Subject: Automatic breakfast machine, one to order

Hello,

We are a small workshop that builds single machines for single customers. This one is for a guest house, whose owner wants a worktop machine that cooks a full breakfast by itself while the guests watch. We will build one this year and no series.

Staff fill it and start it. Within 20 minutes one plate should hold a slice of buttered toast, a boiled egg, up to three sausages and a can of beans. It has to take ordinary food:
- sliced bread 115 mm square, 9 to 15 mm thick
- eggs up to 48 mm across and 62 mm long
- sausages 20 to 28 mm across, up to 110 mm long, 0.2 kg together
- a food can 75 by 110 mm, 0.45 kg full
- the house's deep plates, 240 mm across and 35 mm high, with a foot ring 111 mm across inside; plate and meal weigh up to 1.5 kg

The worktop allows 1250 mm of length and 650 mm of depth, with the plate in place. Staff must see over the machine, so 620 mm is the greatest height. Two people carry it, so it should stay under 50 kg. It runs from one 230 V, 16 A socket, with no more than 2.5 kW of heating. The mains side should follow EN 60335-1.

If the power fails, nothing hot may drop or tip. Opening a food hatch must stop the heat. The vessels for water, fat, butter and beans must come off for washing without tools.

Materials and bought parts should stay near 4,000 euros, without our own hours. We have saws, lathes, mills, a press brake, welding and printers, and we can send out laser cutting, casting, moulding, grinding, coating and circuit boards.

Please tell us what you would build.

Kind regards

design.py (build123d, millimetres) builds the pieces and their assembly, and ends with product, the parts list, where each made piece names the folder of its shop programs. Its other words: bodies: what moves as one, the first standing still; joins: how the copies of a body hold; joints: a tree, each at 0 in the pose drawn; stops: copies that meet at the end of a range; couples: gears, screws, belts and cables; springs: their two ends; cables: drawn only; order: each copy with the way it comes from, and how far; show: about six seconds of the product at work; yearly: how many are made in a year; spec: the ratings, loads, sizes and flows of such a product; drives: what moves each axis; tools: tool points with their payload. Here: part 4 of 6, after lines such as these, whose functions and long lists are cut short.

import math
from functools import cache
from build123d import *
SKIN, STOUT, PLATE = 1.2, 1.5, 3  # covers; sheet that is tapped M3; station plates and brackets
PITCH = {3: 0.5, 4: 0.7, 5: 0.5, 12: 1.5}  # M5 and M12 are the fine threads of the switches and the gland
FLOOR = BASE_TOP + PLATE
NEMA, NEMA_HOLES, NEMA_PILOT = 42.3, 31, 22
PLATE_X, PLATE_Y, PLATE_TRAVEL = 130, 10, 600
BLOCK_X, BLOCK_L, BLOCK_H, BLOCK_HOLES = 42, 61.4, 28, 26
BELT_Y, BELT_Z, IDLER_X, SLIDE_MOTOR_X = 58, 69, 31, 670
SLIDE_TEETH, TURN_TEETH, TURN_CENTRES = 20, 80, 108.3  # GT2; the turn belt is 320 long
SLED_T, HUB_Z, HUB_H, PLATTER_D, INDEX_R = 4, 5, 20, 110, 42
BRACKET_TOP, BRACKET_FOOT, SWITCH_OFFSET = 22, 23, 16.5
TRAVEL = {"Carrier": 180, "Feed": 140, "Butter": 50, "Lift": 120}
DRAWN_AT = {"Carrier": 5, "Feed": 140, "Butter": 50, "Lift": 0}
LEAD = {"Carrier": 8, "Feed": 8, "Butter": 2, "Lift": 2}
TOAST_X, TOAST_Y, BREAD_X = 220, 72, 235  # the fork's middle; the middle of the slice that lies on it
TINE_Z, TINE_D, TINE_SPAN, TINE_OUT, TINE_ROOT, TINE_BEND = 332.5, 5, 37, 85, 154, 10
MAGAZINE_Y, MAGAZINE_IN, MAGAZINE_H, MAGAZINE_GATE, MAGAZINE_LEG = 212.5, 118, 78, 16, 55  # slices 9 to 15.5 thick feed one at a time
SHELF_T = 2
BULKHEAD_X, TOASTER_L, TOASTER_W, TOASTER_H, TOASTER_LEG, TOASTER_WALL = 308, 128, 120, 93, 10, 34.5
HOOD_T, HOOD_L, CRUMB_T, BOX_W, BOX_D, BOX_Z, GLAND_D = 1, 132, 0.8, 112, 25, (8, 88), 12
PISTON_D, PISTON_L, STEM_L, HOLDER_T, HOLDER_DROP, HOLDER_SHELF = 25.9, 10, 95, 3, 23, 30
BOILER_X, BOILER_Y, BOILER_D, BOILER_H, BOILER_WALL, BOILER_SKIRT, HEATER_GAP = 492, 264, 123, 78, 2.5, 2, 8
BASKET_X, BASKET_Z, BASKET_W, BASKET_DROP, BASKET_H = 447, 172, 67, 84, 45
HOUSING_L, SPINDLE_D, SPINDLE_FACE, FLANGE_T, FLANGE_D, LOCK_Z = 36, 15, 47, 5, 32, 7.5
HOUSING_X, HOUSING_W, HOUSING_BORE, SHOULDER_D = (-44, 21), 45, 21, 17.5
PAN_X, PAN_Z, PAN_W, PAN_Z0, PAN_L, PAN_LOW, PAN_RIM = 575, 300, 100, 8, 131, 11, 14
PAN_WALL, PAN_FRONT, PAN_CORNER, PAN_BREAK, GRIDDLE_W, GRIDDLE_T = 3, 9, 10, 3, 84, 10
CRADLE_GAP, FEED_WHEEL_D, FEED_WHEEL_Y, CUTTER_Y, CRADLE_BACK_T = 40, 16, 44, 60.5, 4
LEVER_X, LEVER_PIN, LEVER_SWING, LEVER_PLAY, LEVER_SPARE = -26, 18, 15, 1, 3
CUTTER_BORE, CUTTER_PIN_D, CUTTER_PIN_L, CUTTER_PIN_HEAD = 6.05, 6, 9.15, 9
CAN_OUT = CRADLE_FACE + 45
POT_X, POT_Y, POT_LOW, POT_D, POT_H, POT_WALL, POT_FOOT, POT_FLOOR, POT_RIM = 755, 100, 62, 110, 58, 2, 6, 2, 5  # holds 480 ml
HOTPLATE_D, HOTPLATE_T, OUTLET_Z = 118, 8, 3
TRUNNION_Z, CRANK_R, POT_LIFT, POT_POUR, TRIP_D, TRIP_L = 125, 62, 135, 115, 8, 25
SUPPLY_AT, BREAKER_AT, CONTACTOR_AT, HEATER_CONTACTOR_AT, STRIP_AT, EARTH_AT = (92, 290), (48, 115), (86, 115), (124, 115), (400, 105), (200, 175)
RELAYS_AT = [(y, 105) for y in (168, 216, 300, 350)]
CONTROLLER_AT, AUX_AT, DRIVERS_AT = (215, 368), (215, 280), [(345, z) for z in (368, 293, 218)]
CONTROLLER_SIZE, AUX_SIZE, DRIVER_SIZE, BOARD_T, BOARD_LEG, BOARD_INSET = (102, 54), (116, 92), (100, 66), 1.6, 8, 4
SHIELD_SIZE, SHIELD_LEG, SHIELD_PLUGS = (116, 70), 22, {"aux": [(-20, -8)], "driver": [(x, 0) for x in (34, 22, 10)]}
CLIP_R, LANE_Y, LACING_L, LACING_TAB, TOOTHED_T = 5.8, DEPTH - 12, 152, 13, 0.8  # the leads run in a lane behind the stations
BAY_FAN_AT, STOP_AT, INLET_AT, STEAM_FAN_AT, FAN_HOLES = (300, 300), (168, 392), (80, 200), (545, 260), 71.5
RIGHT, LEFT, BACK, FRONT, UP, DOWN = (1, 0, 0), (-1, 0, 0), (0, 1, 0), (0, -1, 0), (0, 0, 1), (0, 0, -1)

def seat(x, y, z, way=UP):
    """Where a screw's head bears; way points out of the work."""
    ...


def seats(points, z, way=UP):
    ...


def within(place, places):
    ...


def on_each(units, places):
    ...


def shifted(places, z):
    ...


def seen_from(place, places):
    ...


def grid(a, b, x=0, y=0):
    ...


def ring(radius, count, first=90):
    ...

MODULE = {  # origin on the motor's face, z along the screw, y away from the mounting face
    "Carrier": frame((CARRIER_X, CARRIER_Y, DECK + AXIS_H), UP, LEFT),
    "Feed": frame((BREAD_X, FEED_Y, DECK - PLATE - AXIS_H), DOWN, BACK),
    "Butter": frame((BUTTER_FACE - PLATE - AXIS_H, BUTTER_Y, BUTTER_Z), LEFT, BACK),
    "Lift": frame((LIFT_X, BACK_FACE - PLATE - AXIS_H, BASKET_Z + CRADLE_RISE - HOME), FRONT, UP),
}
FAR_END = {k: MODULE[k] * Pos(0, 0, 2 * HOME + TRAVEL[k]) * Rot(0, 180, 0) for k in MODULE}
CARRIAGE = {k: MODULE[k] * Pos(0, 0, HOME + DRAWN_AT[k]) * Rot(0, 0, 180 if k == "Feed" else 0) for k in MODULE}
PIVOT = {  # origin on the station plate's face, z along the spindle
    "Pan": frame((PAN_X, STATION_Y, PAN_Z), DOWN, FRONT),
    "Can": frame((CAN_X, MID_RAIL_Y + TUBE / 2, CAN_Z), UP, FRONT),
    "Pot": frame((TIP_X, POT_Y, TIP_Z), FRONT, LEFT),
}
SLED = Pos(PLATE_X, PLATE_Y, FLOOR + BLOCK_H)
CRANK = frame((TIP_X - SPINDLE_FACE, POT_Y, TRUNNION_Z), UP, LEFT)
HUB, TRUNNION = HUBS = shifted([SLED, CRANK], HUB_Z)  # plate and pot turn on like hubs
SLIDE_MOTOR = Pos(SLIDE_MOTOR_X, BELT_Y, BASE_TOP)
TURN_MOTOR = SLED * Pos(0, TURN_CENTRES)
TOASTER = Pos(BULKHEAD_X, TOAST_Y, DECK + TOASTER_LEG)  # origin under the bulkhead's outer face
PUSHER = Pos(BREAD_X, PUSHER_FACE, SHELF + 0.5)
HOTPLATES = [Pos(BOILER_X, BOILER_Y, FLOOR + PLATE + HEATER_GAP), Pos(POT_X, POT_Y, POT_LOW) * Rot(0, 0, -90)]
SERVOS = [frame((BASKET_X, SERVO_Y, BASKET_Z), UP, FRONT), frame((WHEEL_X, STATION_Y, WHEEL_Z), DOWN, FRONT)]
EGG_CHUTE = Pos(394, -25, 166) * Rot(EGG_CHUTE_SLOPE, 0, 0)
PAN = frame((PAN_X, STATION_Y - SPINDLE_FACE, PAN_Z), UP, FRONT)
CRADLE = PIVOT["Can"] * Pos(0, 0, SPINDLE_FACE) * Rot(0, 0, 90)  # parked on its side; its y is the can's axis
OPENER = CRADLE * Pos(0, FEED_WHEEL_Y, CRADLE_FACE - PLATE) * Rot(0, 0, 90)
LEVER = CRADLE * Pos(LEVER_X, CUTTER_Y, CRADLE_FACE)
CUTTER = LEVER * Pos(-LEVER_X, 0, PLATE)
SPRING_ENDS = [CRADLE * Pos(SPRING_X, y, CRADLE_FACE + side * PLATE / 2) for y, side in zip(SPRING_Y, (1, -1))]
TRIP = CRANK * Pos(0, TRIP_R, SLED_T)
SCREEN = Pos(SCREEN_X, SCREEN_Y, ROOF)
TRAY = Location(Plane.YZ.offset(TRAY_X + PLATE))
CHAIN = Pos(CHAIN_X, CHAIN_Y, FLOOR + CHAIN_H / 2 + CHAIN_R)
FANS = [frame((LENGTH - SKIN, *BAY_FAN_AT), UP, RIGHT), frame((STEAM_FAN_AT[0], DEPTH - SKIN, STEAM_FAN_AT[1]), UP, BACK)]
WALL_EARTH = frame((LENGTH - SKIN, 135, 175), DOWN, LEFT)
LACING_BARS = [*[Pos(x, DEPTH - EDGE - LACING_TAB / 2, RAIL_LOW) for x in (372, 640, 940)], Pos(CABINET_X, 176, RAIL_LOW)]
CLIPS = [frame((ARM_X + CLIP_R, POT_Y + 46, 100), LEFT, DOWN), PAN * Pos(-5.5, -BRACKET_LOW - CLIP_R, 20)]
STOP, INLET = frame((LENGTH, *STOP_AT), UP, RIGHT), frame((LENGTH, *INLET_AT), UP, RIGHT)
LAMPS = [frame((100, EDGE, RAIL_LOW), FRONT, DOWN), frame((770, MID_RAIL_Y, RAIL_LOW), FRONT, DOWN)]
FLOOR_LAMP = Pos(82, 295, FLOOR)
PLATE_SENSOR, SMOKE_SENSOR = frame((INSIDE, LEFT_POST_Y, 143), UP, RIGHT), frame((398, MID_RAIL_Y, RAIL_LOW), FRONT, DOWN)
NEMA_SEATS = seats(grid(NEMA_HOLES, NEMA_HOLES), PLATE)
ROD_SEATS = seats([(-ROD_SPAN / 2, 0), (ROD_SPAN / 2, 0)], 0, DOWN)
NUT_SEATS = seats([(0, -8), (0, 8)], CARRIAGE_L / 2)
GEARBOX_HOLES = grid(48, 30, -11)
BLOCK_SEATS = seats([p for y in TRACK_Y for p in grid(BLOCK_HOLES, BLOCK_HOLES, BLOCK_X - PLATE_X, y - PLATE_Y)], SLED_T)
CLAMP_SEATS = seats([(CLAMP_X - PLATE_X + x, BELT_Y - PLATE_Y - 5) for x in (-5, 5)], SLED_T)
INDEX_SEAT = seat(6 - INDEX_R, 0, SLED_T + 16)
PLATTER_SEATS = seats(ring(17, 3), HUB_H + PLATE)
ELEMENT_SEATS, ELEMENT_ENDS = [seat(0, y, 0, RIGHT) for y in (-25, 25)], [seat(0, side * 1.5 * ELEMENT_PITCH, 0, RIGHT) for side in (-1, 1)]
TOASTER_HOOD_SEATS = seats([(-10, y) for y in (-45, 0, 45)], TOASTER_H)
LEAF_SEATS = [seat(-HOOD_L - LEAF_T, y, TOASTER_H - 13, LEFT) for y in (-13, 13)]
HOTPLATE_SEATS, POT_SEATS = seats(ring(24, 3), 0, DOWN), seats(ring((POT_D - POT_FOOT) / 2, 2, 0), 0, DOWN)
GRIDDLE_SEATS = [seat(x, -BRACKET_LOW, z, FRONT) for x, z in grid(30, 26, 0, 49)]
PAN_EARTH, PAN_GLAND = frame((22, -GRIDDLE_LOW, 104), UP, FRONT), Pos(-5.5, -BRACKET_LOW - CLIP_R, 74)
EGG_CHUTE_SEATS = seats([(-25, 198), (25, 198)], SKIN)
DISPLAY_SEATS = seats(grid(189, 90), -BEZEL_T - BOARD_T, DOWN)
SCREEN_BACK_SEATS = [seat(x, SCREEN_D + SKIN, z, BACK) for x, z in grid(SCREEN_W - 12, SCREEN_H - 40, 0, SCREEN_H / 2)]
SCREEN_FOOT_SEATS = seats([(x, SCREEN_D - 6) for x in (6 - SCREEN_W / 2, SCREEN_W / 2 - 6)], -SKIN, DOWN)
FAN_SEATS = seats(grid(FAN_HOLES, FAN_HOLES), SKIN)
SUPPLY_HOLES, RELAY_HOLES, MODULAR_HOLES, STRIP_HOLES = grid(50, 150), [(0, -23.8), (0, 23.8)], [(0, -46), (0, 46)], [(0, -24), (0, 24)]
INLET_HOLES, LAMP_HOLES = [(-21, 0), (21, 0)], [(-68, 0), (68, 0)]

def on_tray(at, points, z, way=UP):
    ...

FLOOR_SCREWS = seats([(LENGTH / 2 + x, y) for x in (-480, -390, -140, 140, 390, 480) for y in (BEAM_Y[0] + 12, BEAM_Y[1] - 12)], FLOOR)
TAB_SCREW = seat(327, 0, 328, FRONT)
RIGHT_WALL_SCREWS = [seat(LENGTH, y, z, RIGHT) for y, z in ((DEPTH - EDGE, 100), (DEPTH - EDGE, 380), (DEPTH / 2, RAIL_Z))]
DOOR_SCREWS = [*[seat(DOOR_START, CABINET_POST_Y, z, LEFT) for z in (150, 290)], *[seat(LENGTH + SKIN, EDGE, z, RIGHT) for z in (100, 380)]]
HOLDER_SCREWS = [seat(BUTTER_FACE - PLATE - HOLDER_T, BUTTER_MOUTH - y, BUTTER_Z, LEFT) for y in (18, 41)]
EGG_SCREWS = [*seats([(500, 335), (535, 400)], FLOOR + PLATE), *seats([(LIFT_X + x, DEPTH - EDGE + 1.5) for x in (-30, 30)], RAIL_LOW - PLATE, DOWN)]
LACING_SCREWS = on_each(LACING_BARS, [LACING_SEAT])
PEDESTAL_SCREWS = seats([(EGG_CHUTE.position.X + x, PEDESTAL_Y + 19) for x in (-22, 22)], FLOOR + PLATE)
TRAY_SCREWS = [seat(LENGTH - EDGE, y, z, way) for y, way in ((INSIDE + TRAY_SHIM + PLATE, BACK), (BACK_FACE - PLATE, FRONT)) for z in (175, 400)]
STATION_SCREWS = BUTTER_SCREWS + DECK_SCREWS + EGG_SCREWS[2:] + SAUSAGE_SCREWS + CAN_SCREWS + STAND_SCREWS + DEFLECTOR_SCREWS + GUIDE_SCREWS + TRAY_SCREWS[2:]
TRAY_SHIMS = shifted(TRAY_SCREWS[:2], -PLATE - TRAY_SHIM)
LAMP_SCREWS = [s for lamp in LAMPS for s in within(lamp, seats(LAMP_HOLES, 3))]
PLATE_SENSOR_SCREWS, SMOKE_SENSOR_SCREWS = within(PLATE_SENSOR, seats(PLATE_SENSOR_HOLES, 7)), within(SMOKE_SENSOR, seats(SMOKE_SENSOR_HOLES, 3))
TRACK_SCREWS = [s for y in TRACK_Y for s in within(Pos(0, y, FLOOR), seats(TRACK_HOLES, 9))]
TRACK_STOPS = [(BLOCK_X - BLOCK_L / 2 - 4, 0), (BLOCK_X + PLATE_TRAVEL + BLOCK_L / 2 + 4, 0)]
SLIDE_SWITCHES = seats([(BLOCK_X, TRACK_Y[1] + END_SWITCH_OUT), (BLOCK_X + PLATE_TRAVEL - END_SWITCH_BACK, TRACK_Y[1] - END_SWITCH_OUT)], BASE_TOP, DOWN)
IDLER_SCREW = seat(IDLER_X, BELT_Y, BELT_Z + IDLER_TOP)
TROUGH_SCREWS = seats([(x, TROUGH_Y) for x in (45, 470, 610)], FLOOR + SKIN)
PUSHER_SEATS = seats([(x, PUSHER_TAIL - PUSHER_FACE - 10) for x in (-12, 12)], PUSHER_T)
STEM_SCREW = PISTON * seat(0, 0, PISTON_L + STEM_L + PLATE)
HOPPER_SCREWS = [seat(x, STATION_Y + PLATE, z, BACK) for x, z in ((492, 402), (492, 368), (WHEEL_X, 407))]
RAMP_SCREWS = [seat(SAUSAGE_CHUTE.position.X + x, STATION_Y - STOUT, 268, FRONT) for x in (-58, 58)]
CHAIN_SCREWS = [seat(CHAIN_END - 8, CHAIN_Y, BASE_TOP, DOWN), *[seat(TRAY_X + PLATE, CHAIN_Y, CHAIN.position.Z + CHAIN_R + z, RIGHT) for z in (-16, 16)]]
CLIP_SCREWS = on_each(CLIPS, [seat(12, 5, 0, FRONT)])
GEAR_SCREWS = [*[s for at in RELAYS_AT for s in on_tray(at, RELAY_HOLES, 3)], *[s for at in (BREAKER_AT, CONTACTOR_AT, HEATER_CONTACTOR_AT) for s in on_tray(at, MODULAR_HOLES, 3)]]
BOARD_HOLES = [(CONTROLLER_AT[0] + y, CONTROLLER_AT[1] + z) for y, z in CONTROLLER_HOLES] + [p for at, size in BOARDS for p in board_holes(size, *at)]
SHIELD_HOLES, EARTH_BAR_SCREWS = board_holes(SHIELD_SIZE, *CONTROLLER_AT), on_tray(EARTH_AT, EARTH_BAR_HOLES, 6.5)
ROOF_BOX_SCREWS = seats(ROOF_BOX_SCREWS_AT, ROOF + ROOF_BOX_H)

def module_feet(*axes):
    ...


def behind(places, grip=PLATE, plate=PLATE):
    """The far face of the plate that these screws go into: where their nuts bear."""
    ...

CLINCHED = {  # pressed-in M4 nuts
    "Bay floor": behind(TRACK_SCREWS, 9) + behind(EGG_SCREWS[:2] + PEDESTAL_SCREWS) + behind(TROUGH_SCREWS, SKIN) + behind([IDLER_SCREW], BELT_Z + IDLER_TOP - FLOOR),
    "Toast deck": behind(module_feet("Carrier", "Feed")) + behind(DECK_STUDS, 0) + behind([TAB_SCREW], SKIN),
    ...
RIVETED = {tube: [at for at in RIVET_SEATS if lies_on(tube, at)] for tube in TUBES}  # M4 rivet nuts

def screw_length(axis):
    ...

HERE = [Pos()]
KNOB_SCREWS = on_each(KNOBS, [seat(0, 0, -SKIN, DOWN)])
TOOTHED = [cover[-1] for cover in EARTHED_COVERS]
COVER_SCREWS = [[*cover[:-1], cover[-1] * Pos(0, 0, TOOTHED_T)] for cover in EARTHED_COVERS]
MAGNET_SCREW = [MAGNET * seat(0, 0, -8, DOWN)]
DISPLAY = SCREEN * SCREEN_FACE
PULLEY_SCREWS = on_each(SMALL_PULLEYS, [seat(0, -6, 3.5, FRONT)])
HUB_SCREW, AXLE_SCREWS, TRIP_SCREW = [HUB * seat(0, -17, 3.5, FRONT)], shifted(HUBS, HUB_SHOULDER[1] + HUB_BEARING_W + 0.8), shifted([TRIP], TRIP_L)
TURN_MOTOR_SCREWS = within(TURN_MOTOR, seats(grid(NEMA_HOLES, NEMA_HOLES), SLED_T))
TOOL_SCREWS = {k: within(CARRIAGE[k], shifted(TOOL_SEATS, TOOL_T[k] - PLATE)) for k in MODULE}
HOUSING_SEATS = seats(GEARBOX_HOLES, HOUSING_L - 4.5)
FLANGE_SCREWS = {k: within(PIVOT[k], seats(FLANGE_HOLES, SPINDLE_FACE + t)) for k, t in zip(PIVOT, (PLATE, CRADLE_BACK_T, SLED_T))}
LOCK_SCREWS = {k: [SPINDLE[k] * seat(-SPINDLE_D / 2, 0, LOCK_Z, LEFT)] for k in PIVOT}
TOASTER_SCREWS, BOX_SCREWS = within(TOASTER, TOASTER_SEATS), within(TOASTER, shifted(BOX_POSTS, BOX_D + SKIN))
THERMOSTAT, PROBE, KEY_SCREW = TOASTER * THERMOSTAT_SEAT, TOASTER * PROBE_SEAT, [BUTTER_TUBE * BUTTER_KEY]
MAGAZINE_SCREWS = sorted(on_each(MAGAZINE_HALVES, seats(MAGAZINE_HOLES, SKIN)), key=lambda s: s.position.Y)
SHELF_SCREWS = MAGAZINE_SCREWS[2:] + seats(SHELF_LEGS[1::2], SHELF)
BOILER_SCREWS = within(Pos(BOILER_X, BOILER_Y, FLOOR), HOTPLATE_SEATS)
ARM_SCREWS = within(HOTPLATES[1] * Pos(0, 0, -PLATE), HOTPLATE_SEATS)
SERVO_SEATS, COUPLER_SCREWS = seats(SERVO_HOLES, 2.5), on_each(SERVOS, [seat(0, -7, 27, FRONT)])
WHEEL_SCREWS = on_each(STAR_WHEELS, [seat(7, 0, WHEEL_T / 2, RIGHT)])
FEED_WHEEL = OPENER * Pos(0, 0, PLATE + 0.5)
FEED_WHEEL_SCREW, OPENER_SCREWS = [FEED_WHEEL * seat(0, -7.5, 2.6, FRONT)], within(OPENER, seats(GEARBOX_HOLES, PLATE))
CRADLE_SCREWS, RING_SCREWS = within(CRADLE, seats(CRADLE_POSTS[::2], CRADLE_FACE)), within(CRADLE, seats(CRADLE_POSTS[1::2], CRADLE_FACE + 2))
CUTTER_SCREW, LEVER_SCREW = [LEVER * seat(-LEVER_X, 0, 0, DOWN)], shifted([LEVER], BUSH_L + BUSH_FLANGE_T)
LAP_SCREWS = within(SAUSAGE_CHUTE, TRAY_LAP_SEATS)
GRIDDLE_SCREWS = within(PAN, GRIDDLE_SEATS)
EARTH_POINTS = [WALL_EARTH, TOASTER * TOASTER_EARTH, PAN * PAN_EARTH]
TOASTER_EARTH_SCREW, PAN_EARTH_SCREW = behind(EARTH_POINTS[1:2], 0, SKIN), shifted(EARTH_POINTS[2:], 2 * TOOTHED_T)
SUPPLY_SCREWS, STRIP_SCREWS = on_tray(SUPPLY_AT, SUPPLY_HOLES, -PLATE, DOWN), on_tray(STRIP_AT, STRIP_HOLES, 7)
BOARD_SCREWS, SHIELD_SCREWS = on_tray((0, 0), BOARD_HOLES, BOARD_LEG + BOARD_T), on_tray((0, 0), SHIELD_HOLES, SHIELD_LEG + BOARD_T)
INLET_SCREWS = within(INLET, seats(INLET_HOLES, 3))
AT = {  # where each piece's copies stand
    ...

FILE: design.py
    "Feed wheel": [FEED_WHEEL],
    "Cutter lever": [LEVER],
    "Cutter pin": [CUTTER],
    "Cutter": shifted([CUTTER], 0.05),
    "Wave washer": [LEVER * Pos(0, 0, PLATE)],
    "Lever bush": [LEVER],
    "Lever spring": [seat(*SPRING_ENDS[0].position, SPRING_ENDS[1].position - SPRING_ENDS[0].position)],
    "Stop pin": [LEVER * Pos(0, -LEVER_PIN, -PLATE)],
    "Bean can": [CRADLE * Pos(0, 0, CAN_OUT) * Rot(-90, 0, 0)],
    "Bean deflector": HERE,
    "Pot stand": HERE,

    "Pot crank": [CRANK],
    "Trip": [TRIP],
    "Pot arm": [TRUNNION],
    "Bean hotplate": HOTPLATES[1:],
    "Cable clip": CLIPS,
    "Bean pot": [HOTPLATES[1] * Pos(0, 0, HOTPLATE_T)],
    "Pot screw": within(HOTPLATES[1], POT_SEATS),
    # Electrics
    "Lacing bar": LACING_BARS,
    "Electrical tray": HERE,
    "Tray shim": TRAY_SHIMS,
    "Power supply": [TRAY * Pos(*SUPPLY_AT)],
    "Breaker": [TRAY * Pos(*BREAKER_AT)],
    "Contactor": [TRAY * Pos(*CONTACTOR_AT)],
    "Heater contactor": [TRAY * Pos(*HEATER_CONTACTOR_AT)],
    "Heater relay": [TRAY * Pos(*at) for at in RELAYS_AT],
    "Terminal strip": [TRAY * Pos(*STRIP_AT)],
    "Earth bar": [TRAY * Pos(*EARTH_AT)],
    "Earth stud": shifted([WALL_EARTH], -SKIN),
    "Earth tag": shifted(EARTH_POINTS, TOOTHED_T),
    "Toothed washer": EARTH_POINTS + TOOTHED,
    "Board leg": on_tray((0, 0), BOARD_HOLES, 0),
    "Controller": [TRAY * Pos(*CONTROLLER_AT, BOARD_LEG)],
    "Shield leg": on_tray((0, 0), SHIELD_HOLES, 0),
    "Controller shield": [TRAY * Pos(*CONTROLLER_AT, SHIELD_LEG)],
    "Auxiliary board": [TRAY * Pos(*AUX_AT, BOARD_LEG)],
    "Driver board": [TRAY * Pos(*at, BOARD_LEG) for at in DRIVERS_AT],
    "Cable chain": [CHAIN],
    "Lamp": LAMPS,
    "Floor lamp": [FLOOR_LAMP],
    "Smoke sensor": [SMOKE_SENSOR],
    "Fan": FANS,
    "Nut": [*on_each(FANS, seats(grid(FAN_HOLES, FAN_HOLES), -25, DOWN)), *shifted(EARTH_POINTS[:2], 2 * TOOTHED_T), *behind(MAGAZINE_SCREWS[:2], SKIN, SHELF_T)],
    "Stop button": [STOP],
    "Stop contacts": [STOP],
    "Mains inlet": [INLET],
    "Inlet nut": within(INLET, seats(INLET_HOLES, -SKIN, DOWN)),
}
SCREWS = {
    "Button screw M4x6": [TAB_SCREW] + KNOB_SCREWS + TROUGH_SCREWS + TOASTER_SCREWS + within(EGG_CHUTE, EGG_CHUTE_SEATS),
    "Button screw M4x8": MAGAZINE_SCREWS[:2] + RAMP_SCREWS + HOLDER_SCREWS + TOASTER_EARTH_SCREW,
    "Button screw M4x8, thread lock": FLANGE_SCREWS["Can"],
    "Button screw M4x10": sum(COVER_SCREWS[2:], COVER_SCREWS[0]) + DOOR_SCREWS[:2] + RIGHT_WALL_SCREWS + LACING_SCREWS,
    "Button screw M4x12": COVER_SCREWS[1][2:] + within(SERVOS[1], SERVO_SEATS),
    "Button screw M4x30": on_each(FANS, FAN_SEATS),
    "Button screw M3x6": BOX_SCREWS + ROOF_BOX_SCREWS + BOARD_SCREWS + SHIELD_SCREWS + CLIP_SCREWS,
    "Button screw M3x8": LAP_SCREWS,
    "Screw M3x5, thread lock": KEY_SCREW,
    "Screw M3x6, thread lock": on_each([SLIDE_MOTOR, *MODULE.values()], NEMA_SEATS),
    "Screw M3x8, thread lock": TURN_MOTOR_SCREWS,
    "Screw M3x8": INLET_SCREWS,
    "Screw M3x10": STRIP_SCREWS,
    "Screw M3x20": [SLED * INDEX_SEAT],
    "Screw M3x50, thread lock": on_each(CARRIAGE.values(), NUT_SEATS),
    "Screw M4x6": SUPPLY_SCREWS + CHAIN_SCREWS[:1] + PAN_EARTH_SCREW,
    "Screw M4x8": EGG_SCREWS[:2] + SHELF_SCREWS + CHAIN_SCREWS[1:] + module_feet(*MODULE) + PEDESTAL_SCREWS + GEAR_SCREWS,
    "Screw M4x8, thread lock": CRADLE_SCREWS + within(SLED, BLOCK_SEATS) + [STEM_SCREW] + FLANGE_SCREWS["Pan"] + FLANGE_SCREWS["Pot"],
    "Screw M4x10, thread lock": on_each([*MODULE.values(), *FAR_END.values()], ROD_SEATS) + RING_SCREWS + TOOL_SCREWS["Carrier"] + TOOL_SCREWS["Feed"] + TOOL_SCREWS["Butter"],
    "Screw M4x12": STATION_SCREWS + TRAY_SCREWS[:2] + EARTH_BAR_SCREWS + GRIDDLE_SCREWS,
    "Screw M4x12, thread lock": TOOL_SCREWS["Lift"],
    "Screw M4x14": LEVER_SCREW,
    "Screw M4x16": TRACK_SCREWS,
    "Screw M4x25, thread lock": AXLE_SCREWS,
    "Screw M4x30, thread lock": [IDLER_SCREW] + TRIP_SCREW,
    "Screw M4x40, thread lock": on_each(PIVOT.values(), HOUSING_SEATS),
    "Screw M4x65": HOPPER_SCREWS,
    "Countersunk screw M3x6, thread lock": on_each(HUBS, PLATTER_SEATS),
    "Countersunk screw M3x8, thread lock": OPENER_SCREWS + ARM_SCREWS + CUTTER_SCREW,
    "Countersunk screw M3x12, thread lock": within(PUSHER, PUSHER_SEATS),
    "Countersunk screw M3x16": BOILER_SCREWS,
    "Countersunk screw M4x16": MAGNET_SCREW,
    "Set screw M3x4, thread lock": PULLEY_SCREWS + COUPLER_SCREWS + WHEEL_SCREWS + FEED_WHEEL_SCREW,
    "Set screw M3x6, thread lock": HUB_SCREW,
    "Set screw M4x4, thread lock": sum(LOCK_SCREWS.values(), []),
    "Tapping screw 2.9x6.5": within(DISPLAY, DISPLAY_SEATS) + within(TOASTER, TOASTER_HOOD_SEATS + LEAF_SEATS),
    "Tapping screw 2.9x9.5": within(SCREEN, SCREEN_BACK_SEATS + SCREEN_FOOT_SEATS) + LAMP_SCREWS + SMOKE_SENSOR_SCREWS,
    "Tapping screw 2.9x13": within(SLED, CLAMP_SEATS) + PLATE_SENSOR_SCREWS,
    "Tapping screw 3.5x13": within(SERVOS[0], SERVO_SEATS),
    "Tapping screw 4.2x9.5": FLOOR_SCREWS,
}

# ---------------------------------------------------------------- Materials, finishes and catalogue names
STEEL, SHEET, BAR, ACETAL = "mild steel S235", "aluminium 5052-H32", "aluminium 6061-T6", "acetal (POM)"
STAINLESS, TURNED_STEEL, SPRING_STRIP = "stainless steel 304", "stainless steel 303", "stainless spring steel 301"
WHITE, BLACK = "#efeadd paint", "black paint"
NON_STICK = "#17191a paint"  # a baked PTFE coat for food
LAMP_LIT, LAMP_LIT_PANE = "#35a52f paint", "#3fbf3a plastic"
RUBBER, MOTOR, GREY = "black rubber", "dark grey paint", "light grey plastic"
DISPLAY_NAME = "7 inch serial touch display 5 V 2.5 W"
RAIL_NAME = "profile rail size 15, 680 long, with block"
SLIDE_MOTOR_NAME = "stepper motor NEMA 17 x 40, 0.42 N m, 1.5 A"
TURN_MOTOR_NAME = "stepper motor NEMA 17 x 23, 0.16 N m, 1 A"
IDLER_NAME = "idler pulley GT2 20 teeth size, on a sealed bearing with sleeve"
SERVO_NAME = "waterproof hobby servo IP67, 6 V 2 N m, 270 degrees, with 6 mm coupler"
WORM_NAME = "stepper motor NEMA 17 with worm gearbox 30:1, 1.5 A"
OPENER_NAME = "worm gear motor 24 V 15 W, 30 rpm, with encoder"
STOP_NAME = "emergency stop button 22 mm, latching, 250 V 6 A"


def screw_motor(axis):
    return f"stepper motor NEMA 17 x 34, 1.3 A, with lead screw Tr8x{LEAD[axis]} x {screw_length(axis)} and nut"


def point(place):
    return [round(v, 3) for v in place.position]


def heading(place, way=UP):
    """A direction of the place's own, in the machine's coordinates."""
    return [round(v, 4) for v in (place * Pos(way)).position - place.position]


def threads(d, places, depth, male=False):
    return [{"male": male, "d": d, "pitch": PITCH[d], "from": point(p), "to": point(p * Pos(0, 0, -depth))} for p in places]


def standoff_threads(d, length):
    return threads(d, HERE, 6, male=True) + threads(d, [Pos(0, 0, length)], 6.5)


def made(folder, material, finish, tapped_holes=None):
    return {"folder": folder, "material": material, "finish": finish, **({"threads": tapped_holes} if tapped_holes else {})}


def bought(name, material, finish, grams, tapped_holes=None, **more):
    return {"bought": name, "material": material, "finish": finish, "grams": grams, **({"threads": tapped_holes} if tapped_holes else {}), **more}


CHAIN_THREADS = on_each(seen_from(CHAIN, CHAIN_SCREWS), [Pos(0, 0, -PLATE)])
NEMA_THREADS = threads(3, seats(grid(NEMA_HOLES, NEMA_HOLES), 0), 4.5)

PIECES = {
    # Base and frame
    "Base beam": made("base_beam", STEEL, BLACK),
    "Base end": made("base_end", STEEL, BLACK),
    "Base cross tube": made("base_cross_tube", STEEL, BLACK),
    "Left front post": made("left_front_post", STEEL, BLACK),
    "Left rear post": made("left_rear_post", STEEL, BLACK),
    "Cabinet post": made("cabinet_post", STEEL, BLACK),
    "Right front post": made("right_front_post", STEEL, BLACK),
    "Right rear post": made("right_rear_post", STEEL, BLACK),
    "Front top tube": made("front_top_tube", STEEL, BLACK),
    "Rear top tube": made("rear_top_tube", STEEL, BLACK),
    "Left top tube": made("left_top_tube", STEEL, BLACK),
    "Butter top tube": made("butter_top_tube", STEEL, BLACK),
    "Seam top tube": made("seam_top_tube", STEEL, BLACK),
    "Cabinet top tube": made("cabinet_top_tube", STEEL, BLACK),
    "Right top tube": made("right_top_tube", STEEL, BLACK),
    "Middle top tube": made("middle_top_tube", STEEL, BLACK),
    "Rivet nut": bought("blind rivet nut M4, small countersunk head, sheet 0.5-2", "steel", "zinc steel", 1.1, threads(4, [Pos(0, 0, -4)], 5)),
    "Foot": {"bought": "FOOT 20x4"},
    "Bay floor": made("bay_floor", SHEET, WHITE, threads(5, SLIDE_SWITCHES, PLATE)),
    "Clinch nut": {"bought": "CLINCH M4"},
    "Drip tray": made("drip_tray", SHEET, WHITE),
    "Cabinet floor": made("cabinet_floor", SHEET, WHITE),
    # Covers
    "Left cover": made("left_cover", SHEET, WHITE),
    "Left roof": made("left_roof", SHEET, WHITE),
    "Hood": made("hood", SHEET, WHITE),
    "Right cover": made("right_cover", SHEET, WHITE),
    "Right wall": made("right_wall", SHEET, WHITE),
    "Right roof": made("right_roof", SHEET, WHITE),
    "Rear wall": made("rear_wall", SHEET, LAMP_LIT),
    "Fascia pane": bought("toughened glass pane 340x78.3x3, cut to size, edges ground", "glass", "clear", 200),
    "Roof pane": made("roof_pane", "acrylic", LAMP_LIT_PANE),
    "Glazing tape": bought("double-sided acrylic foam tape 8x1", "foam", GREY, 0.4),
    "Bread lid": made("bread_lid", SHEET, WHITE),
    "Sausage lid": made("sausage_lid", SHEET, WHITE),
    "Cabinet lid": made("cabinet_lid", SHEET, WHITE),
    "Egg lid": made("egg_lid", SHEET, WHITE),
    "Knob": made("knob", TURNED_STEEL, "stainless steel"),
    "Lid switch": bought("self-adhesive reed contact 24 V 0.5 A", "ABS", "white plastic", 2),
    "Switch magnet": bought("self-adhesive magnet for a reed contact", "ABS", "white plastic", 3),
    "Roof box": made("roof_box", SHEET, WHITE),
    "Magnet bracket": made("magnet_bracket", SHEET, "aluminium"),
    "Lid magnet": bought("neodymium disc magnet 30x8 N42 with countersunk hole", "neodymium", "nickel", 41),
    "Screen housing": made("screen_housing", "PA12", "#f1ede4 plastic"),
    "Screen back": made("screen_back", SHEET, WHITE),
    "Display": bought(DISPLAY_NAME, "ABS", "black plastic", 230),
    "Display glass": bought(DISPLAY_NAME, "glass", "#8d8f98 plastic", 35),
    # Plate stage
    "Rail": bought(RAIL_NAME, "steel", "steel", 985, threads(3, seats(TRACK_STOPS, 15), 7)),
    "Rail block": bought(RAIL_NAME, "steel", "blackened steel", 180, threads(4, seats(grid(BLOCK_HOLES, BLOCK_HOLES), BLOCK_H), 5)),
    "Rail buffer": bought("rubber buffer 8x10 with M3 stud", "rubber", RUBBER, 2, threads(3, HERE, 6, male=True)),
    "Slide motor": bought(SLIDE_MOTOR_NAME, "steel", MOTOR, 275, NEMA_THREADS),
    "Slide motor shaft": bought(SLIDE_MOTOR_NAME, "steel", "steel", 5),
    "Turn motor": bought(TURN_MOTOR_NAME, "steel", MOTOR, 135, NEMA_THREADS),
    "Turn motor shaft": bought(TURN_MOTOR_NAME, "steel", "steel", 5),
    "Motor pulley": bought("timing pulley GT2 20 teeth bore 5", "aluminium", "aluminium", 6, threads(3, [seat(0, -8, 3.5, FRONT)], 5.5)),
    "Hub pulley": bought("timing pulley GT2 80 teeth bore 22", "aluminium", "aluminium", 52, threads(3, [seat(0, -17, 3.5, FRONT)], 6)),
    "Idler": bought(IDLER_NAME, "aluminium", "aluminium", 4),
    "Idler sleeve": bought(IDLER_NAME, "steel", "steel", 7),
    "Slide belt": bought("timing belt GT2 6 mm, 1318 long, cut from the roll", "rubber", RUBBER, 11, flexible=True),
    "Turn belt": bought("timing belt GT2 6 mm, 320 long", "rubber", RUBBER, 2, flexible=True),
    "Plate carriage": made("plate_carriage", SHEET, "aluminium"),
    "Belt clamp": made("belt_clamp", "PA12", "black plastic"),
    "Stub axle": made("stub_axle", TURNED_STEEL, "stainless steel"),
    "Hub bearing inner ring": {"bought": "BEARING 688"},
    "Hub bearing outer ring": {"bought": "BEARING 688"},
    "Hub spacer": made("hub_spacer", TURNED_STEEL, "stainless steel"),
    "Axle washer": {"bought": "ISO7089 M4"},
    "Turntable hub": made("turntable_hub", BAR, "aluminium"),
    "Platter": made("platter", SHEET, "aluminium"),
    "Index magnet": {"bought": "MAGNET 6x3"},
    "Index sensor": bought("Hall switch 24 V 10 mA in a screw-on case", "PA6", "black plastic", 5),
    "Dinner plate": bought("deep plate 240", "porcelain", "#a9dcd8 paint", 450, prop=True),
    "Plate sensor": bought("diffuse photoelectric sensor 24 V 20 mA, 150 mm", "PBT-GF30", "black plastic", 12),
    "Cable trough": made("cable_trough", SHEET, BLACK),
    "Trough grommet": bought("rubber grommet 11 x 14 x 4.2", "rubber", RUBBER, 1),
    "Floor grommet": bought("rubber grommet 11 x 14 x 3", "rubber", RUBBER, 1),
    "Grommet": bought("rubber grommet 11 x 14 x 1.2", "rubber", RUBBER, 1),
    "Home switch": bought("inductive proximity switch M5x0.5, range 1.5 on all metals, 24 V 10 mA", "stainless steel 303", "stainless steel", 4, threads(5, [Pos(0, 0, 26)], 26, male=True)),
    "Switch nut": {"bought": "ISO4035 M5x0.5"},
    # Screw modules
    "Axis bracket": made("axis_bracket", SHEET, "aluminium", threads(5, [seat(SWITCH_OFFSET, 0, PLATE)], PLATE)),
    "Axis carriage": made("axis_carriage", BAR, "aluminium"),
    "Ball bush": bought("stainless linear ball bush LM8LUU 8x15x45, sealed", "stainless steel 420", "stainless steel", 31),
    "Rod buffer": bought("rubber buffer ring 8x14x6", "rubber", RUBBER, 1),
    "Carrier rod": made("carrier_rod", "hardened shaft steel", "steel"),
    "Carrier motor": bought(screw_motor("Carrier"), "steel", MOTOR, 190, NEMA_THREADS),
    "Carrier lead screw": bought(screw_motor("Carrier"), "stainless steel 303", "stainless steel", 115),
    "Carrier nut": bought(screw_motor("Carrier"), "brass", "brass", 12, threads(3, seats(ring(8, 4), 0), 3.5)),
    "Feed rod": made("feed_rod", "hardened shaft steel", "steel"),
    "Feed motor": bought(screw_motor("Feed"), "steel", MOTOR, 190, NEMA_THREADS),
    "Feed lead screw": bought(screw_motor("Feed"), "stainless steel 303", "stainless steel", 100),
    "Feed nut": bought(screw_motor("Feed"), "brass", "brass", 12, threads(3, seats(ring(8, 4), 0), 3.5)),
    "Butter rod": made("butter_rod", "hardened shaft steel", "steel"),
    "Butter motor": bought(screw_motor("Butter"), "steel", MOTOR, 190, NEMA_THREADS),
    "Butter lead screw": bought(screw_motor("Butter"), "stainless steel 303", "stainless steel", 70),
    "Butter nut": bought(screw_motor("Butter"), "brass", "brass", 12, threads(3, seats(ring(8, 4), 0), 3.5)),
    "Lift rod": made("lift_rod", "hardened shaft steel", "chrome"),
    "Lift motor": bought(screw_motor("Lift"), "steel", MOTOR, 190, NEMA_THREADS),
    "Lift lead screw": bought(screw_motor("Lift"), "stainless steel 303", "stainless steel", 95),
    "Lift nut": bought(screw_motor("Lift"), "brass", "brass", 12, threads(3, seats(ring(8, 4), 0), 3.5)),
    # Toast station
    "Toast deck": made("toast_deck", SHEET, "aluminium"),
    "Fork": made("fork", STAINLESS, "stainless steel"),
    "Fork plate": made("fork_plate", STAINLESS, "stainless steel"),
    "Toast rack": made("toast_rack", STAINLESS, "stainless steel"),
    "Pusher post": made("pusher_post", SHEET, "aluminium"),
    "Pusher": made("pusher", ACETAL, "white plastic"),
    "Shelf leg": bought("hexagon standoff M4x55 male-female", "stainless steel 303", "stainless steel", 17, standoff_threads(4, MAGAZINE_LEG)),
    "Magazine shelf": made("magazine_shelf", STAINLESS, "stainless steel"),
    "Magazine half": made("magazine_half", STAINLESS, "stainless steel"),
    "Toaster leg": bought("hexagon standoff M4x10 male-female", "stainless steel 303", "stainless steel", 3, standoff_threads(4, TOASTER_LEG)),
    "Reflector": made("reflector", STAINLESS, "stainless steel"),
    "Toaster element": bought("sheathed tubular grill element 230 V 400 W, earthed by its flange", STAINLESS, "blackened steel", 95, threads(3, shifted(ELEMENT_SEATS, -SKIN), 3)),
    "Cover post": bought("hexagon standoff M3x25 male-female", "stainless steel 303", "stainless steel", 5, standoff_threads(3, BOX_D)),
    "Terminal cover": made("terminal_cover", STAINLESS, "stainless steel"),
    "Cable gland": bought("cable gland M12x1.5, brass with silicone seal, for 3 to 6.5 mm", "brass", "nickel", 10, threads(GLAND_D, HERE, 6, male=True)),
    "Gland nut": bought("lock nut M12x1.5 for a cable gland", "brass", "nickel", 2, threads(GLAND_D, [Pos(0, 0, 2.8)], 2.8)),
    "Thermostat": bought("bimetal thermostat 250 V 10 A 230 C with thermal fuse, M3 stud", "ceramic", "#e8e4da paint", 7, threads(3, HERE, 5, male=True)),
    "Probe": bought("temperature sensor NTC 100k 300 C, M3 stud", "brass", "brass", 3, threads(3, HERE, 5, male=True)),
    "Stud nut": {"bought": "ISO4032 M3"},
    "Crumb tray": made("crumb_tray", STAINLESS, "stainless steel"),
    "Toaster hood": made("toaster_hood", STAINLESS, "stainless steel"),
    "Stripper leaf": {**made("stripper_leaf", SPRING_STRIP, "stainless steel"), "flexible": True},
    "Toast guide": made("toast_guide", SHEET, NON_STICK),
    "Butter plate": made("butter_plate", SHEET, "aluminium"),
    "Butter holder": made("butter_holder", SHEET, "aluminium"),
    "Butter tube": made("butter_tube", BAR, NON_STICK),
    "Butter piston": made("butter_piston", ACETAL, "white plastic"),
    "Butter stem": bought("hexagon standoff M4x95 male-female", "stainless steel 303", "stainless steel", 30, standoff_threads(4, STEM_L)),
    "Butter arm": made("butter_arm", SHEET, "aluminium"),
    # Egg station
    "Egg plate": made("egg_plate", SHEET, "aluminium"),
    "Heater spacer": bought("ceramic spacer 3.2x8x8", "ceramic", "#e8e4da paint", 1),
    "Boiler hotplate": bought("sealed heating plate IP65, earthed, 230 V 600 W with probe, thermostat and thermal fuse", "aluminium", "aluminium", 250, threads(3, HOTPLATE_SEATS, 6.5)),
    "Egg boiler": made("egg_boiler", BAR, NON_STICK),
    "Level probe": bought("water level sensor 24 V 10 mA, 150 C, in a rim clip", "PTFE", "white plastic", 5),
    "Servo": bought(SERVO_NAME, "ABS", "black plastic", 55),
    "Servo output": bought(SERVO_NAME, "aluminium", "aluminium", 8, threads(3, [seat(0, -7, 27, FRONT)], 4)),
    "Servo cradle": made("servo_cradle", "PA12", "black plastic"),
    "Flanged bush": bought("sintered bronze flanged bush 6x10x6", "bronze", "bronze", 4),
    "Basket axle": made("basket_axle", STAINLESS, "stainless steel"),
    "Egg basket": made("egg_basket", STAINLESS, "stainless steel"),
    "Egg chute": made("egg_chute", SHEET, WHITE),
    "Chute pedestal": made("chute_pedestal", SHEET, WHITE),
    # Worm pivots
    "Worm motor": bought(WORM_NAME, "aluminium", MOTOR, 500, threads(4, seats(GEARBOX_HOLES, 0), 8)),
    "Worm motor shaft": bought(WORM_NAME, "steel", "steel", 17),
    "Pilot ring": made("pilot_ring", BAR, "aluminium"),
    "Pivot housing": made("pivot_housing", BAR, "black anodised aluminium", threads(5, [seat(0, -HOUSING_W / 2, LOCK_Z, FRONT)], 12)),
    "Pivot bearing inner ring": {"bought": "BEARING 6802"},
    "Pivot bearing outer ring": {"bought": "BEARING 6802"},
    "Bearing spacer": made("bearing_spacer", BAR, "aluminium"),
    "Inner spacer": made("inner_spacer", TURNED_STEEL, "stainless steel"),
    "Pivot spindle": made("pivot_spindle", TURNED_STEEL, "stainless steel"),
    # Sausage station
    "Sausage plate": made("sausage_plate", SHEET, "aluminium"),
    "Hopper spacer": bought("aluminium spacer 4.5x10x55", "aluminium", "aluminium", 8),
    "Sausage hopper": made("sausage_hopper", SHEET, NON_STICK),
    "Star wheel": made("star_wheel", SHEET, NON_STICK),
    "Wheel axle": made("wheel_axle", STAINLESS, "stainless steel"),
    "Pan bracket": made("pan_bracket", STAINLESS, "stainless steel"),
    "Pan spacer": bought("ceramic spacer 4.3x8x3", "ceramic", "#e8e4da paint", 0.3),
    "Pan hotplate": bought("sealed heating plate IP65, 230 V 700 W with probe, thermostat and thermal fuse", "aluminium", "aluminium", 330,
                           threads(4, [*shifted(GRIDDLE_SEATS, -PLATE - PAN_BREAK), PAN_EARTH], 7.5)),
    "Frying pan": made("frying_pan", BAR, NON_STICK),
    "Pan screw": bought("knurled thumb screw DIN 464 M4 x 16", "stainless steel 303", "stainless steel", 9, threads(4, HERE, 16, male=True)),
    "Sausage ramp": made("sausage_ramp", SHEET, NON_STICK),
    "Sausage chute": made("sausage_chute", SHEET, WHITE),
    "Lap nut": {"bought": "ISO10511 M3"},
    "Lock nut": {"bought": "ISO10511 M4"},
    # Bean station
    "Can plate": made("can_plate", SHEET, "aluminium"),
    "Cradle back": made("cradle_back", STAINLESS, "stainless steel"),
    "Cradle post": bought("hexagon standoff M4x40 male-female", "stainless steel 303", "stainless steel", 13, standoff_threads(4, CRADLE_GAP)),
    "Can cradle": made("can_cradle", STAINLESS, "stainless steel"),
    "Can ring": made("can_ring", STAINLESS, "stainless steel"),
    "Opener motor": bought(OPENER_NAME, "steel", "zinc steel", 350, threads(3, seats(GEARBOX_HOLES, 0), 6)),
    "Opener motor shaft": bought(OPENER_NAME, "steel", "steel", 16),
    "Feed wheel": made("feed_wheel", "stainless steel 420", "stainless steel"),
    "Cutter lever": made("cutter_lever", STAINLESS, "stainless steel"),
    "Cutter pin": made("cutter_pin", TURNED_STEEL, "stainless steel"),
    "Cutter": made("cutter", "stainless steel 420", "stainless steel"),
    "Wave washer": {"bought": "DIN137 M6"},
    "Lever bush": made("lever_bush", TURNED_STEEL, "stainless steel"),
    "Lever spring": made("lever_spring", STAINLESS, "stainless steel"),
    "Stop pin": {"bought": "ISO2338 5x6"},
    "Bean can": bought("food can 75x110, opened", "steel", "zinc steel", 50, prop=True),
    "Bean deflector": made("bean_deflector", SHEET, NON_STICK),
    "Pot stand": made("pot_stand", SHEET, BLACK),
    "Pot crank": made("pot_crank", STAINLESS, NON_STICK),
    "Trip": bought("stainless spacer 4.5x8x25", "stainless steel 303", "stainless steel", 7),
    "Pot arm": made("pot_arm", STAINLESS, NON_STICK),
    "Bean hotplate": bought("sealed heating plate IP65, earthed, 230 V 400 W with probe, thermostat and thermal fuse", "aluminium", "aluminium", 250, threads(3, HOTPLATE_SEATS, 6.5)),
    "Cable clip": bought("P-clip cable clamp 8 mm with silicone lining", "stainless steel 304", "stainless steel", 2),
    "Bean pot": made("bean_pot", BAR, NON_STICK),
    "Pot screw": bought("knurled thumb screw DIN 653 M3 x 12", "stainless steel 303", "stainless steel", 3, threads(3, HERE, 12, male=True)),
    # Electrics
    "Lacing bar": made("lacing_bar", SHEET, "aluminium"),
    "Electrical tray": made("electrical_tray", SHEET, "aluminium"),
    "Tray shim": {"bought": "ISO7089 M4"},
    "Power supply": bought("enclosed power supply 230 V to 24 V 10 A 240 W, fused", "aluminium", "aluminium", 760, threads(4, seats(SUPPLY_HOLES, 0, DOWN), 4)),
    "Breaker": bought("residual current circuit breaker with fuse rating 230 V 16 A 30 mA", "PA6", GREY, 200),
    "Contactor": bought("contactor 230 V 25 A, two poles", "PA6", GREY, 210),
    "Heater contactor": bought("contactor 230 V 25 A, two poles, coil 24 V 2 W", "PA6", GREY, 210),
    "Heater relay": bought("solid state relay 230 V 10 A, 3 to 32 V input", "PBT-GF30", "black plastic", 100),
    "Terminal strip": bought("terminal strip 6 ways, 250 V 25 A", "PA6", "black plastic", 35),
    "Earth bar": bought("earth terminal bar, 8 ways for 6 mm2", "brass", "brass", 40),
    "Earth stud": {"bought": "STUD M4x10"},
    "Earth tag": bought("ring terminal M4, earth", "copper", "tin", 1),
    "Toothed washer": bought("toothed lock washer DIN 6798 M4", "steel", "zinc steel", 0.2),
    "Board leg": bought("hexagon standoff M3x8 male-female", "brass", "brass", 2, standoff_threads(3, BOARD_LEG)),
    "Controller": bought("Arduino Mega 2560 controller board, 5 V 0.5 W", "FR4", "#127a8a plastic", 37),
    "Shield leg": bought("hexagon standoff M3x22 male-female", "brass", "brass", 4, standoff_threads(3, SHIELD_LEG)),
    "Controller shield": made("controller_shield", "FR4", "green plastic"),
    "Auxiliary board": made("auxiliary_board", "FR4", "green plastic"),
    "Driver board": made("driver_board", "FR4", "green plastic"),
    "Cable chain": bought("cable chain 10x20 R26 with end brackets", "PA6-GF30", "black plastic", 110, threads(4, CHAIN_THREADS[:1], 2.5) + threads(4, CHAIN_THREADS[1:], 5)),
    "Lamp": bought("green LED lamp bar 24 V 2 W", "aluminium", "#7dff6a plastic", 20),
    "Floor lamp": bought("self-adhesive green LED lamp 24 V 2 W", "PC", "#7dff6a plastic", 20),
    "Smoke sensor": bought("optical smoke sensor 24 V 10 mA", "PC", GREY, 18),
    "Fan": bought("fan 80x80x25, 24 V 2 W", "PBT-GF30", "black plastic", 80),
    "Nut": {"bought": "ISO4032 M4"},
    "Stop button": bought(STOP_NAME, "PA6", "red plastic", 35),
    "Stop contacts": bought(STOP_NAME, "PA6", "black plastic", 40),
    "Mains inlet": bought("mains inlet IEC 60320 C20, 250 V 16 A", "PA6", "black plastic", 20),
    "Inlet nut": {"bought": "ISO4032 M3"},
    "Button screw M4x6": {"bought": "ISO7380 M4x6"},
    "Button screw M4x8": {"bought": "ISO7380 M4x8"},
    "Button screw M4x8, thread lock": {"bought": "ISO7380 M4x8"},
    "Button screw M4x10": {"bought": "ISO7380 M4x10"},
    "Button screw M4x12": {"bought": "ISO7380 M4x12"},
    "Button screw M4x30": {"bought": "ISO7380 M4x30"},
    "Button screw M3x6": {"bought": "ISO7380 M3x6"},
    "Button screw M3x8": {"bought": "ISO7380 M3x8"},
    "Screw M3x5, thread lock": {"bought": "ISO4762 M3x5"},
    "Screw M3x6, thread lock": {"bought": "ISO4762 M3x6"},
    "Screw M3x8, thread lock": {"bought": "ISO4762 M3x8"},
    "Screw M3x8": {"bought": "ISO4762 M3x8"},
    "Screw M3x10": {"bought": "ISO4762 M3x10"},
    "Screw M3x20": {"bought": "ISO4762 M3x20"},
    "Screw M3x50, thread lock": {"bought": "ISO4762 M3x50"},
    "Screw M4x6": {"bought": "ISO4762 M4x6"},
    "Screw M4x8": {"bought": "ISO4762 M4x8"},
    "Screw M4x8, thread lock": {"bought": "ISO4762 M4x8"},
    "Screw M4x10, thread lock": {"bought": "ISO4762 M4x10"},
    "Screw M4x12": {"bought": "ISO4762 M4x12"},
    "Screw M4x12, thread lock": {"bought": "ISO4762 M4x12"},
    "Screw M4x14": {"bought": "ISO4762 M4x14"},
    "Screw M4x16": {"bought": "ISO4762 M4x16"},
    "Screw M4x25, thread lock": {"bought": "ISO4762 M4x25"},
    "Screw M4x30, thread lock": {"bought": "ISO4762 M4x30"},
    "Screw M4x40, thread lock": {"bought": "ISO4762 M4x40"},
    "Screw M4x65": {"bought": "ISO4762 M4x65"},
    "Countersunk screw M3x6, thread lock": {"bought": "ISO10642 M3x6"},
    "Countersunk screw M3x8, thread lock": {"bought": "ISO10642 M3x8"},
    "Countersunk screw M3x12, thread lock": {"bought": "ISO10642 M3x12"},
    "Countersunk screw M3x16": {"bought": "ISO10642 M3x16"},
    "Countersunk screw M4x16": {"bought": "ISO10642 M4x16"},
    "Set screw M3x4, thread lock": {"bought": "ISO4026 M3x4"},
    "Set screw M3x6, thread lock": {"bought": "ISO4026 M3x6"},
    "Set screw M4x4, thread lock": {"bought": "ISO4026 M4x4"},
    "Tapping screw 2.9x6.5": {"bought": "TAPPING 2.9x6.5"},
    "Tapping screw 2.9x9.5": {"bought": "TAPPING 2.9x9.5"},
    "Tapping screw 2.9x13": {"bought": "TAPPING 2.9x13"},
    "Tapping screw 3.5x13": {"bought": "TAPPING 3.5x13"},
    "Tapping screw 4.2x9.5": {"bought": "TAPPING 4.2x9.5"},
}

# ---------------------------------------------------------------- What moves
SCREW_NAMES = {tuple(point(at)): f"{name}-{n + 1}" for name, places in SCREWS.items() for n, at in enumerate(places)}


def each(*names):
    return [f"{name}-{n + 1}" for name in names for n in range(len(AT[name]))]


def share(unit, units, *names):
    """The copies that belong to one of several like units."""
    n = list(units).index(unit)
    return [copy for name in names for size in [len(AT[name]) // len(units)] for copy in each(name)[n * size:(n + 1) * size]]


def screws(*patterns):
    return [SCREW_NAMES[tuple(point(at))] for places in patterns for at in places]


def carriage_parts(k):
    return share(k, MODULE, "Axis carriage", "Ball bush") + each(f"{k} nut") + screws(within(CARRIAGE[k], NUT_SEATS), TOOL_SCREWS[k])


def stub_parts(n):
    return share(n, (0, 1), "Stub axle", "Hub bearing inner ring", "Hub spacer", "Axle washer") + screws([AXLE_SCREWS[n]])


def hub_parts(n):
    return share(n, (0, 1), "Turntable hub", "Hub bearing outer ring") + screws(within(HUBS[n], PLATTER_SEATS))


def spindle_parts(k):
    return share(k, PIVOT, "Pivot spindle", "Pivot bearing inner ring", "Inner spacer", "Worm motor shaft") + screws(FLANGE_SCREWS[k], LOCK_SCREWS[k])


MODULE_JOINT = {"Carrier": "bread carrier", "Feed": "bread feed", "Butter": "butter press", "Lift": "egg lift"}
MODULE_BODY = {"Carrier": "fork", "Feed": "pusher", "Butter": "piston", "Lift": "lift"}
SENSE = {"Carrier": 1, "Feed": -1, "Butter": -1, "Lift": 1}  # 1 where the working stroke leads away from the motor
STROKE = {k: sorted(SENSE[k] * (end - DRAWN_AT[k]) for end in (0, TRAVEL[k])) for k in MODULE}

PIVOT_JOINT = {"Pan": ("pan tip", "pan", [-15, 120]), "Can": ("can tip", "can cradle", [-90, 60]), "Pot": ("pot tip", "pot crank", [0, POT_LIFT + POT_POUR])}

BODIES = {
    "frame": [],
    "plate carriage": stub_parts(0) + each("Plate carriage", "Rail block", "Belt clamp", "Turn motor", "Turn belt", "Index sensor")
    + screws(within(SLED, [*BLOCK_SEATS, *CLAMP_SEATS, INDEX_SEAT]), TURN_MOTOR_SCREWS),
    "turntable": hub_parts(0) + each("Hub pulley", "Platter", "Index magnet", "Dinner plate") + screws(HUB_SCREW),
    "slide rotor": ["Slide motor shaft-1", "Motor pulley-1", *screws(PULLEY_SCREWS[:1])],
    "turn rotor": ["Turn motor shaft-1", "Motor pulley-2", *screws(PULLEY_SCREWS[1:])],
    "idler": each("Idler"),
    "fork": carriage_parts("Carrier") + each("Fork", "Fork plate", "Toast rack"),
    "pusher": carriage_parts("Feed") + each("Pusher post", "Pusher") + screws(within(PUSHER, PUSHER_SEATS)),
    "piston": carriage_parts("Butter") + each("Butter arm", "Butter stem", "Butter piston") + screws([STEM_SCREW]),
    "lift": carriage_parts("Lift") + ["Servo cradle-1", "Servo-1", "Flanged bush-1", *screws(within(SERVOS[0], SERVO_SEATS))],
    **{f"{k.lower()} rotor": each(f"{k} lead screw") for k in MODULE},
    "basket": ["Servo output-1", "Basket axle-1", "Egg basket-1", *screws(COUPLER_SCREWS[:1])],
    "star wheels": ["Servo output-2", *each("Wheel axle", "Star wheel"), *screws(COUPLER_SCREWS[1:], WHEEL_SCREWS)],
    "pan": spindle_parts("Pan") + each("Pan bracket", "Pan spacer", "Pan hotplate", "Frying pan", "Pan screw") + ["Toothed washer-3", "Earth tag-3", "Cable clip-2"]
    + screws(GRIDDLE_SCREWS, PAN_EARTH_SCREW, CLIP_SCREWS[1:]),
    "can cradle": spindle_parts("Can") + each("Cradle back", "Cradle post", "Can cradle", "Can ring", "Opener motor", "Wave washer", "Lever bush", "Lever spring", "Stop pin", "Bean can")
    + ["Lock nut-5"] + screws(CRADLE_SCREWS, RING_SCREWS, OPENER_SCREWS, LEVER_SCREW),
    "feed wheel": each("Opener motor shaft", "Feed wheel") + screws(FEED_WHEEL_SCREW),
    "cutter lever": each("Cutter lever", "Cutter pin") + screws(CUTTER_SCREW),
    "cutter": each("Cutter"),
    "pot crank": spindle_parts("Pot") + stub_parts(1) + each("Pot crank", "Trip") + screws(TRIP_SCREW),
    "pot": hub_parts(1) + each("Pot arm", "Bean hotplate", "Bean pot", "Pot screw") + ["Cable clip-1"] + screws(ARM_SCREWS, CLIP_SCREWS[:1]),
}


def joint(name, kind, on, moves, place, way=UP, **more):
    return {"name": name, "type": kind, "on": on, "moves": moves, "at": point(place), "axis": heading(place, way), **more}


JOINTS = [
    joint("plate slide", "slide", "frame", "plate carriage", Pos(BLOCK_X, BELT_Y, FLOOR + 10), RIGHT, range=[0, PLATE_TRAVEL], after={"pot tip": POT_LIFT, "pot swing": -POT_LIFT}),
    joint("plate turn", "hinge", "plate carriage", "turntable", HUB * Pos(0, 0, HUB_H / 2)),
    joint("slide rotor", "hinge", "frame", "slide rotor", SLIDE_MOTOR),
    joint("idler", "hinge", "frame", "idler", AT["Idler"][0]),
    joint("turn rotor", "hinge", "plate carriage", "turn rotor", TURN_MOTOR),
    *[joint(MODULE_JOINT[k], "slide", "frame", MODULE_BODY[k], CARRIAGE[k], (0, 0, SENSE[k]), range=STROKE[k]) for k in MODULE],
    *[joint(f"{k.lower()} rotor", "hinge", "frame", f"{k.lower()} rotor", MODULE[k]) for k in MODULE],
    joint("basket tip", "hinge", "lift", "basket", SERVOS[0] * Pos(0, 0, 20), range=[0, 135], after={"egg lift": TRAVEL["Lift"]}),
    joint("sausage feed", "hinge", "frame", "star wheels", SERVOS[1] * Pos(0, 0, 20), DOWN, range=[0, 270]),
    *[joint(name, "hinge", "frame", body, PIVOT[k] * Pos(0, 0, 24), DOWN if k == "Pot" else UP, range=swing) for k, (name, body, swing) in PIVOT_JOINT.items()],
    joint("pot swing", "hinge", "pot crank", "pot", TRUNNION * Pos(0, 0, HUB_H / 2), DOWN, range=[-POT_LIFT, 90], after={"pot tip": 90}, holds_by="load"),
    joint("opener wheel", "hinge", "can cradle", "feed wheel", OPENER),
    joint("cutter lever", "hinge", "can cradle", "cutter lever", LEVER * Pos(0, 0, PLATE / 2), range=[0, LEVER_SWING + LEVER_PLAY]),
    joint("cutter", "hinge", "cutter lever", "cutter", CUTTER * Pos(0, 0, CUTTER_PIN_L / 2)),
]
STOPS = [
    {"joint": "plate slide", "at": 0, "between": ["Rail block-1", "Rail buffer-1"]},
    {"joint": "plate slide", "at": PLATE_TRAVEL, "between": ["Rail block-1", "Rail buffer-2"]},
    *[{"joint": MODULE_JOINT[k], "at": end, "between": [share(k, MODULE, "Ball bush")[k != "Feed"], buffer]}
      for k in MODULE for end, buffer in zip(STROKE[k][::SENSE[k]], share(k, MODULE, "Rod buffer"))],
    {"joint": "cutter lever", "at": 0, "between": ["Cutter-1", "Bean can-1"]},
    {"joint": "cutter lever", "at": LEVER_SWING + LEVER_PLAY, "between": ["Cutter lever-1", "Stop pin-1"]},
    *[{"joint": "pot swing", "at": end, "between": ["Pot arm-1", "Trip-1"]} for end in (-POT_LIFT, 90)],
]
SPRINGS = [{"copy": "Lever spring-1", "from": ["cutter lever", point(SPRING_ENDS[0])], "to": ["can cradle", point(SPRING_ENDS[1])]}]
COUPLES = [
    # The slide belt is open-ended and travels with its clamp; it is drawn as a loop that stands still
    {"follows": "slide rotor", "drive": "plate slide", "ratio": 180 / SLIDE_TEETH, "between": ["Motor pulley-1", "Belt clamp-1"], "belt": "Slide belt-1"},
    {"follows": "idler", "drive": "slide rotor", "between": ["Idler-1", "Motor pulley-1"], "belt": "Slide belt-1"},
    {"follows": "turn rotor", "drive": "plate turn", "between": ["Motor pulley-2", "Hub pulley-1"], "belt": "Turn belt-1"},
    *[{"follows": f"{k.lower()} rotor", "drive": MODULE_JOINT[k], "ratio": -SENSE[k] * 360 / LEAD[k], "between": each(f"{k} lead screw", f"{k} nut"), "unit": True} for k in MODULE],
]


def drive(name, case, output, rated, peak, speed):
    return {"joint": name, "by": [case, output], "rated": rated, "peak": peak, "speed": speed}


DRIVES = [
    drive("plate slide", "Slide motor-1", "Slide motor shaft-1", 25, 55, 100),
    drive("plate turn", "Turn motor-1", "Turn motor shaft-1", 0.4, 0.6, 60),
    *[drive(MODULE_JOINT[k], *each(f"{k} motor", f"{k} lead screw"), *rating) for k, rating in zip(MODULE, [(60, 100, 30), (60, 100, 30), (120, 200, 5), (120, 200, 20)])],
    drive("basket tip", "Servo-1", "Servo output-1", 0.65, 2, 45),
    drive("sausage feed", "Servo-2", "Servo output-2", 0.65, 2, 30),
    *[drive(PIVOT_JOINT[k][0], *share(k, PIVOT, "Worm motor", "Worm motor shaft"), 3, 4.5, 20 if k == "Pot" else 30) for k in PIVOT],
    drive("opener wheel", "Opener motor-1", "Opener motor shaft-1", 3, 6, 180),
]
TOOLS = [
    {"on": "Platter-1", "at": point(HUB * Pos(0, 0, HUB_H + PLATE)), "payload_kg": 1.5},
    {"on": "Fork-1", "at": [TOAST_X, TOAST_Y, TINE_Z], "payload_kg": 0.05},
    {"on": "Egg basket-1", "at": [BASKET_X + 3 + BASKET_W / 2, BOILER_Y, BASKET_Z - BASKET_DROP + 22], "payload_kg": 0.07},
    {"on": "Frying pan-1", "at": point(PAN * Pos(0, 0, PAN_Z0 + PAN_L / 2)), "payload_kg": 0.2},
    {"on": "Can cradle-1", "at": point(AT["Bean can"][0]), "payload_kg": 0.45},
    {"on": "Bean pot-1", "at": [POT_X, POT_Y, POT_LOW + HOTPLATE_T + POT_H / 2], "payload_kg": 0.45},
]

WELDS = [
    *[(beam, end) for beam in each("Base beam") for end in each("Base end", "Base cross tube")],
    ("Left front post-1", "Base end-1"), ("Left rear post-1", "Base end-1"), ("Cabinet post-1", "Base cross tube-1"),
    ("Right front post-1", "Base end-2"), ("Right rear post-1", "Base end-2"),
    ("Left front post-1", "Left top tube-1"), ("Left rear post-1", "Rear top tube-1"), ("Cabinet post-1", "Cabinet top tube-1"),
    ("Right front post-1", "Front top tube-1"), ("Right rear post-1", "Rear top tube-1"),
    *[(f"{long} top tube-1", f"{short} top tube-1") for long in ("Front", "Rear") for short in ("Left", "Butter", "Seam", "Cabinet", "Right")],
    ("Middle top tube-1", "Seam top tube-1"), ("Middle top tube-1", "Cabinet top tube-1"),
    ("Fork-1", "Fork plate-1"), ("Toast rack-1", "Fork-1"), ("Egg basket-1", "Basket axle-1"),
]
NUT_PLATES = [plate for plate, places in CLINCHED.items() for _ in places]
PRESS_FITS = [
    *[(nut, f"{plate}-1") for nut, plate in zip(each("Clinch nut"), NUT_PLATES)],
    *[(outer, f"Turntable hub-{n + 1}") for n in (0, 1) for outer in share(n, (0, 1), "Hub bearing outer ring")],
    *[(outer, *share(k, PIVOT, "Pivot housing")) for k in PIVOT for outer in share(k, PIVOT, "Pivot bearing outer ring")],
    *[(inner, *share(k, PIVOT, "Pivot spindle")) for k in PIVOT for inner in share(k, PIVOT, "Pivot bearing inner ring")],
    *[(buffer, f"{k} rod-2") for k in MODULE for buffer in share(k, MODULE, "Rod buffer")],
    ("Flanged bush-2", "Sausage hopper-1"), ("Stop pin-1", "Can cradle-1"), ("Earth stud-1", "Right wall-1"),
]
GLUED = [
    *zip(each("Foot"), each("Base beam") * 3), ("Floor lamp-1", "Bay floor-1"), ("Index magnet-1", "Platter-1"), ("Flanged bush-1", "Servo cradle-1"),
    *zip(each("Glazing tape") * 2, ["Hood-1"] * 2 + ["Right roof-1"] * 2 + ["Fascia pane-1"] * 2 + ["Roof pane-1"] * 2),
    *zip(each("Lid switch", "Switch magnet"), each("Left roof", "Hood", "Hood", "Hood", "Bread lid", "Sausage lid", "Egg lid", "Roof box")),
    *[(bush, *share(k, MODULE, "Axis carriage")) for k in MODULE for bush in share(k, MODULE, "Ball bush")],
]
LAID_ON = [
    ("Drip tray-1", "Bay floor-1"), ("Bread lid-1", "Left roof-1"), ("Sausage lid-1", "Hood-1"), ("Cabinet lid-1", "Right roof-1"), ("Egg lid-1", "Hood-1"), ("Roof box-1", "Hood-1"),
    ("Dinner plate-1", "Platter-1"), ("Egg boiler-1", "Boiler hotplate-1"), ("Butter tube-1", "Butter holder-1"), *[("Crumb tray-1", head) for head in screws(TOASTER_SCREWS)],
]
CRIMPED = list(zip(each("Rivet nut"), [f"{tube}-1" for tube, places in RIVETED.items() for _ in places]))
CLIPPED = [("Level probe-1", "Egg boiler-1")]
JOINS = [[a, b, how] for how, pairs in (("weld", WELDS), ("press", PRESS_FITS), ("glue", GLUED), ("crimp", CRIMPED), ("clamp", CLIPPED), ("rests", LAID_ON)) for a, b in pairs]


# ---------------------------------------------------------------- Order of assembly
def put(what, way=UP, travel=600):
    return {"put": [what] if isinstance(what, str) else what, "from": list(way), "travel": travel}


def bring(what, *moves):
    """The moves lead from the piece's place outward."""
    return {"put": [what] if isinstance(what, str) else what, "path": [list(move) for move in moves]}
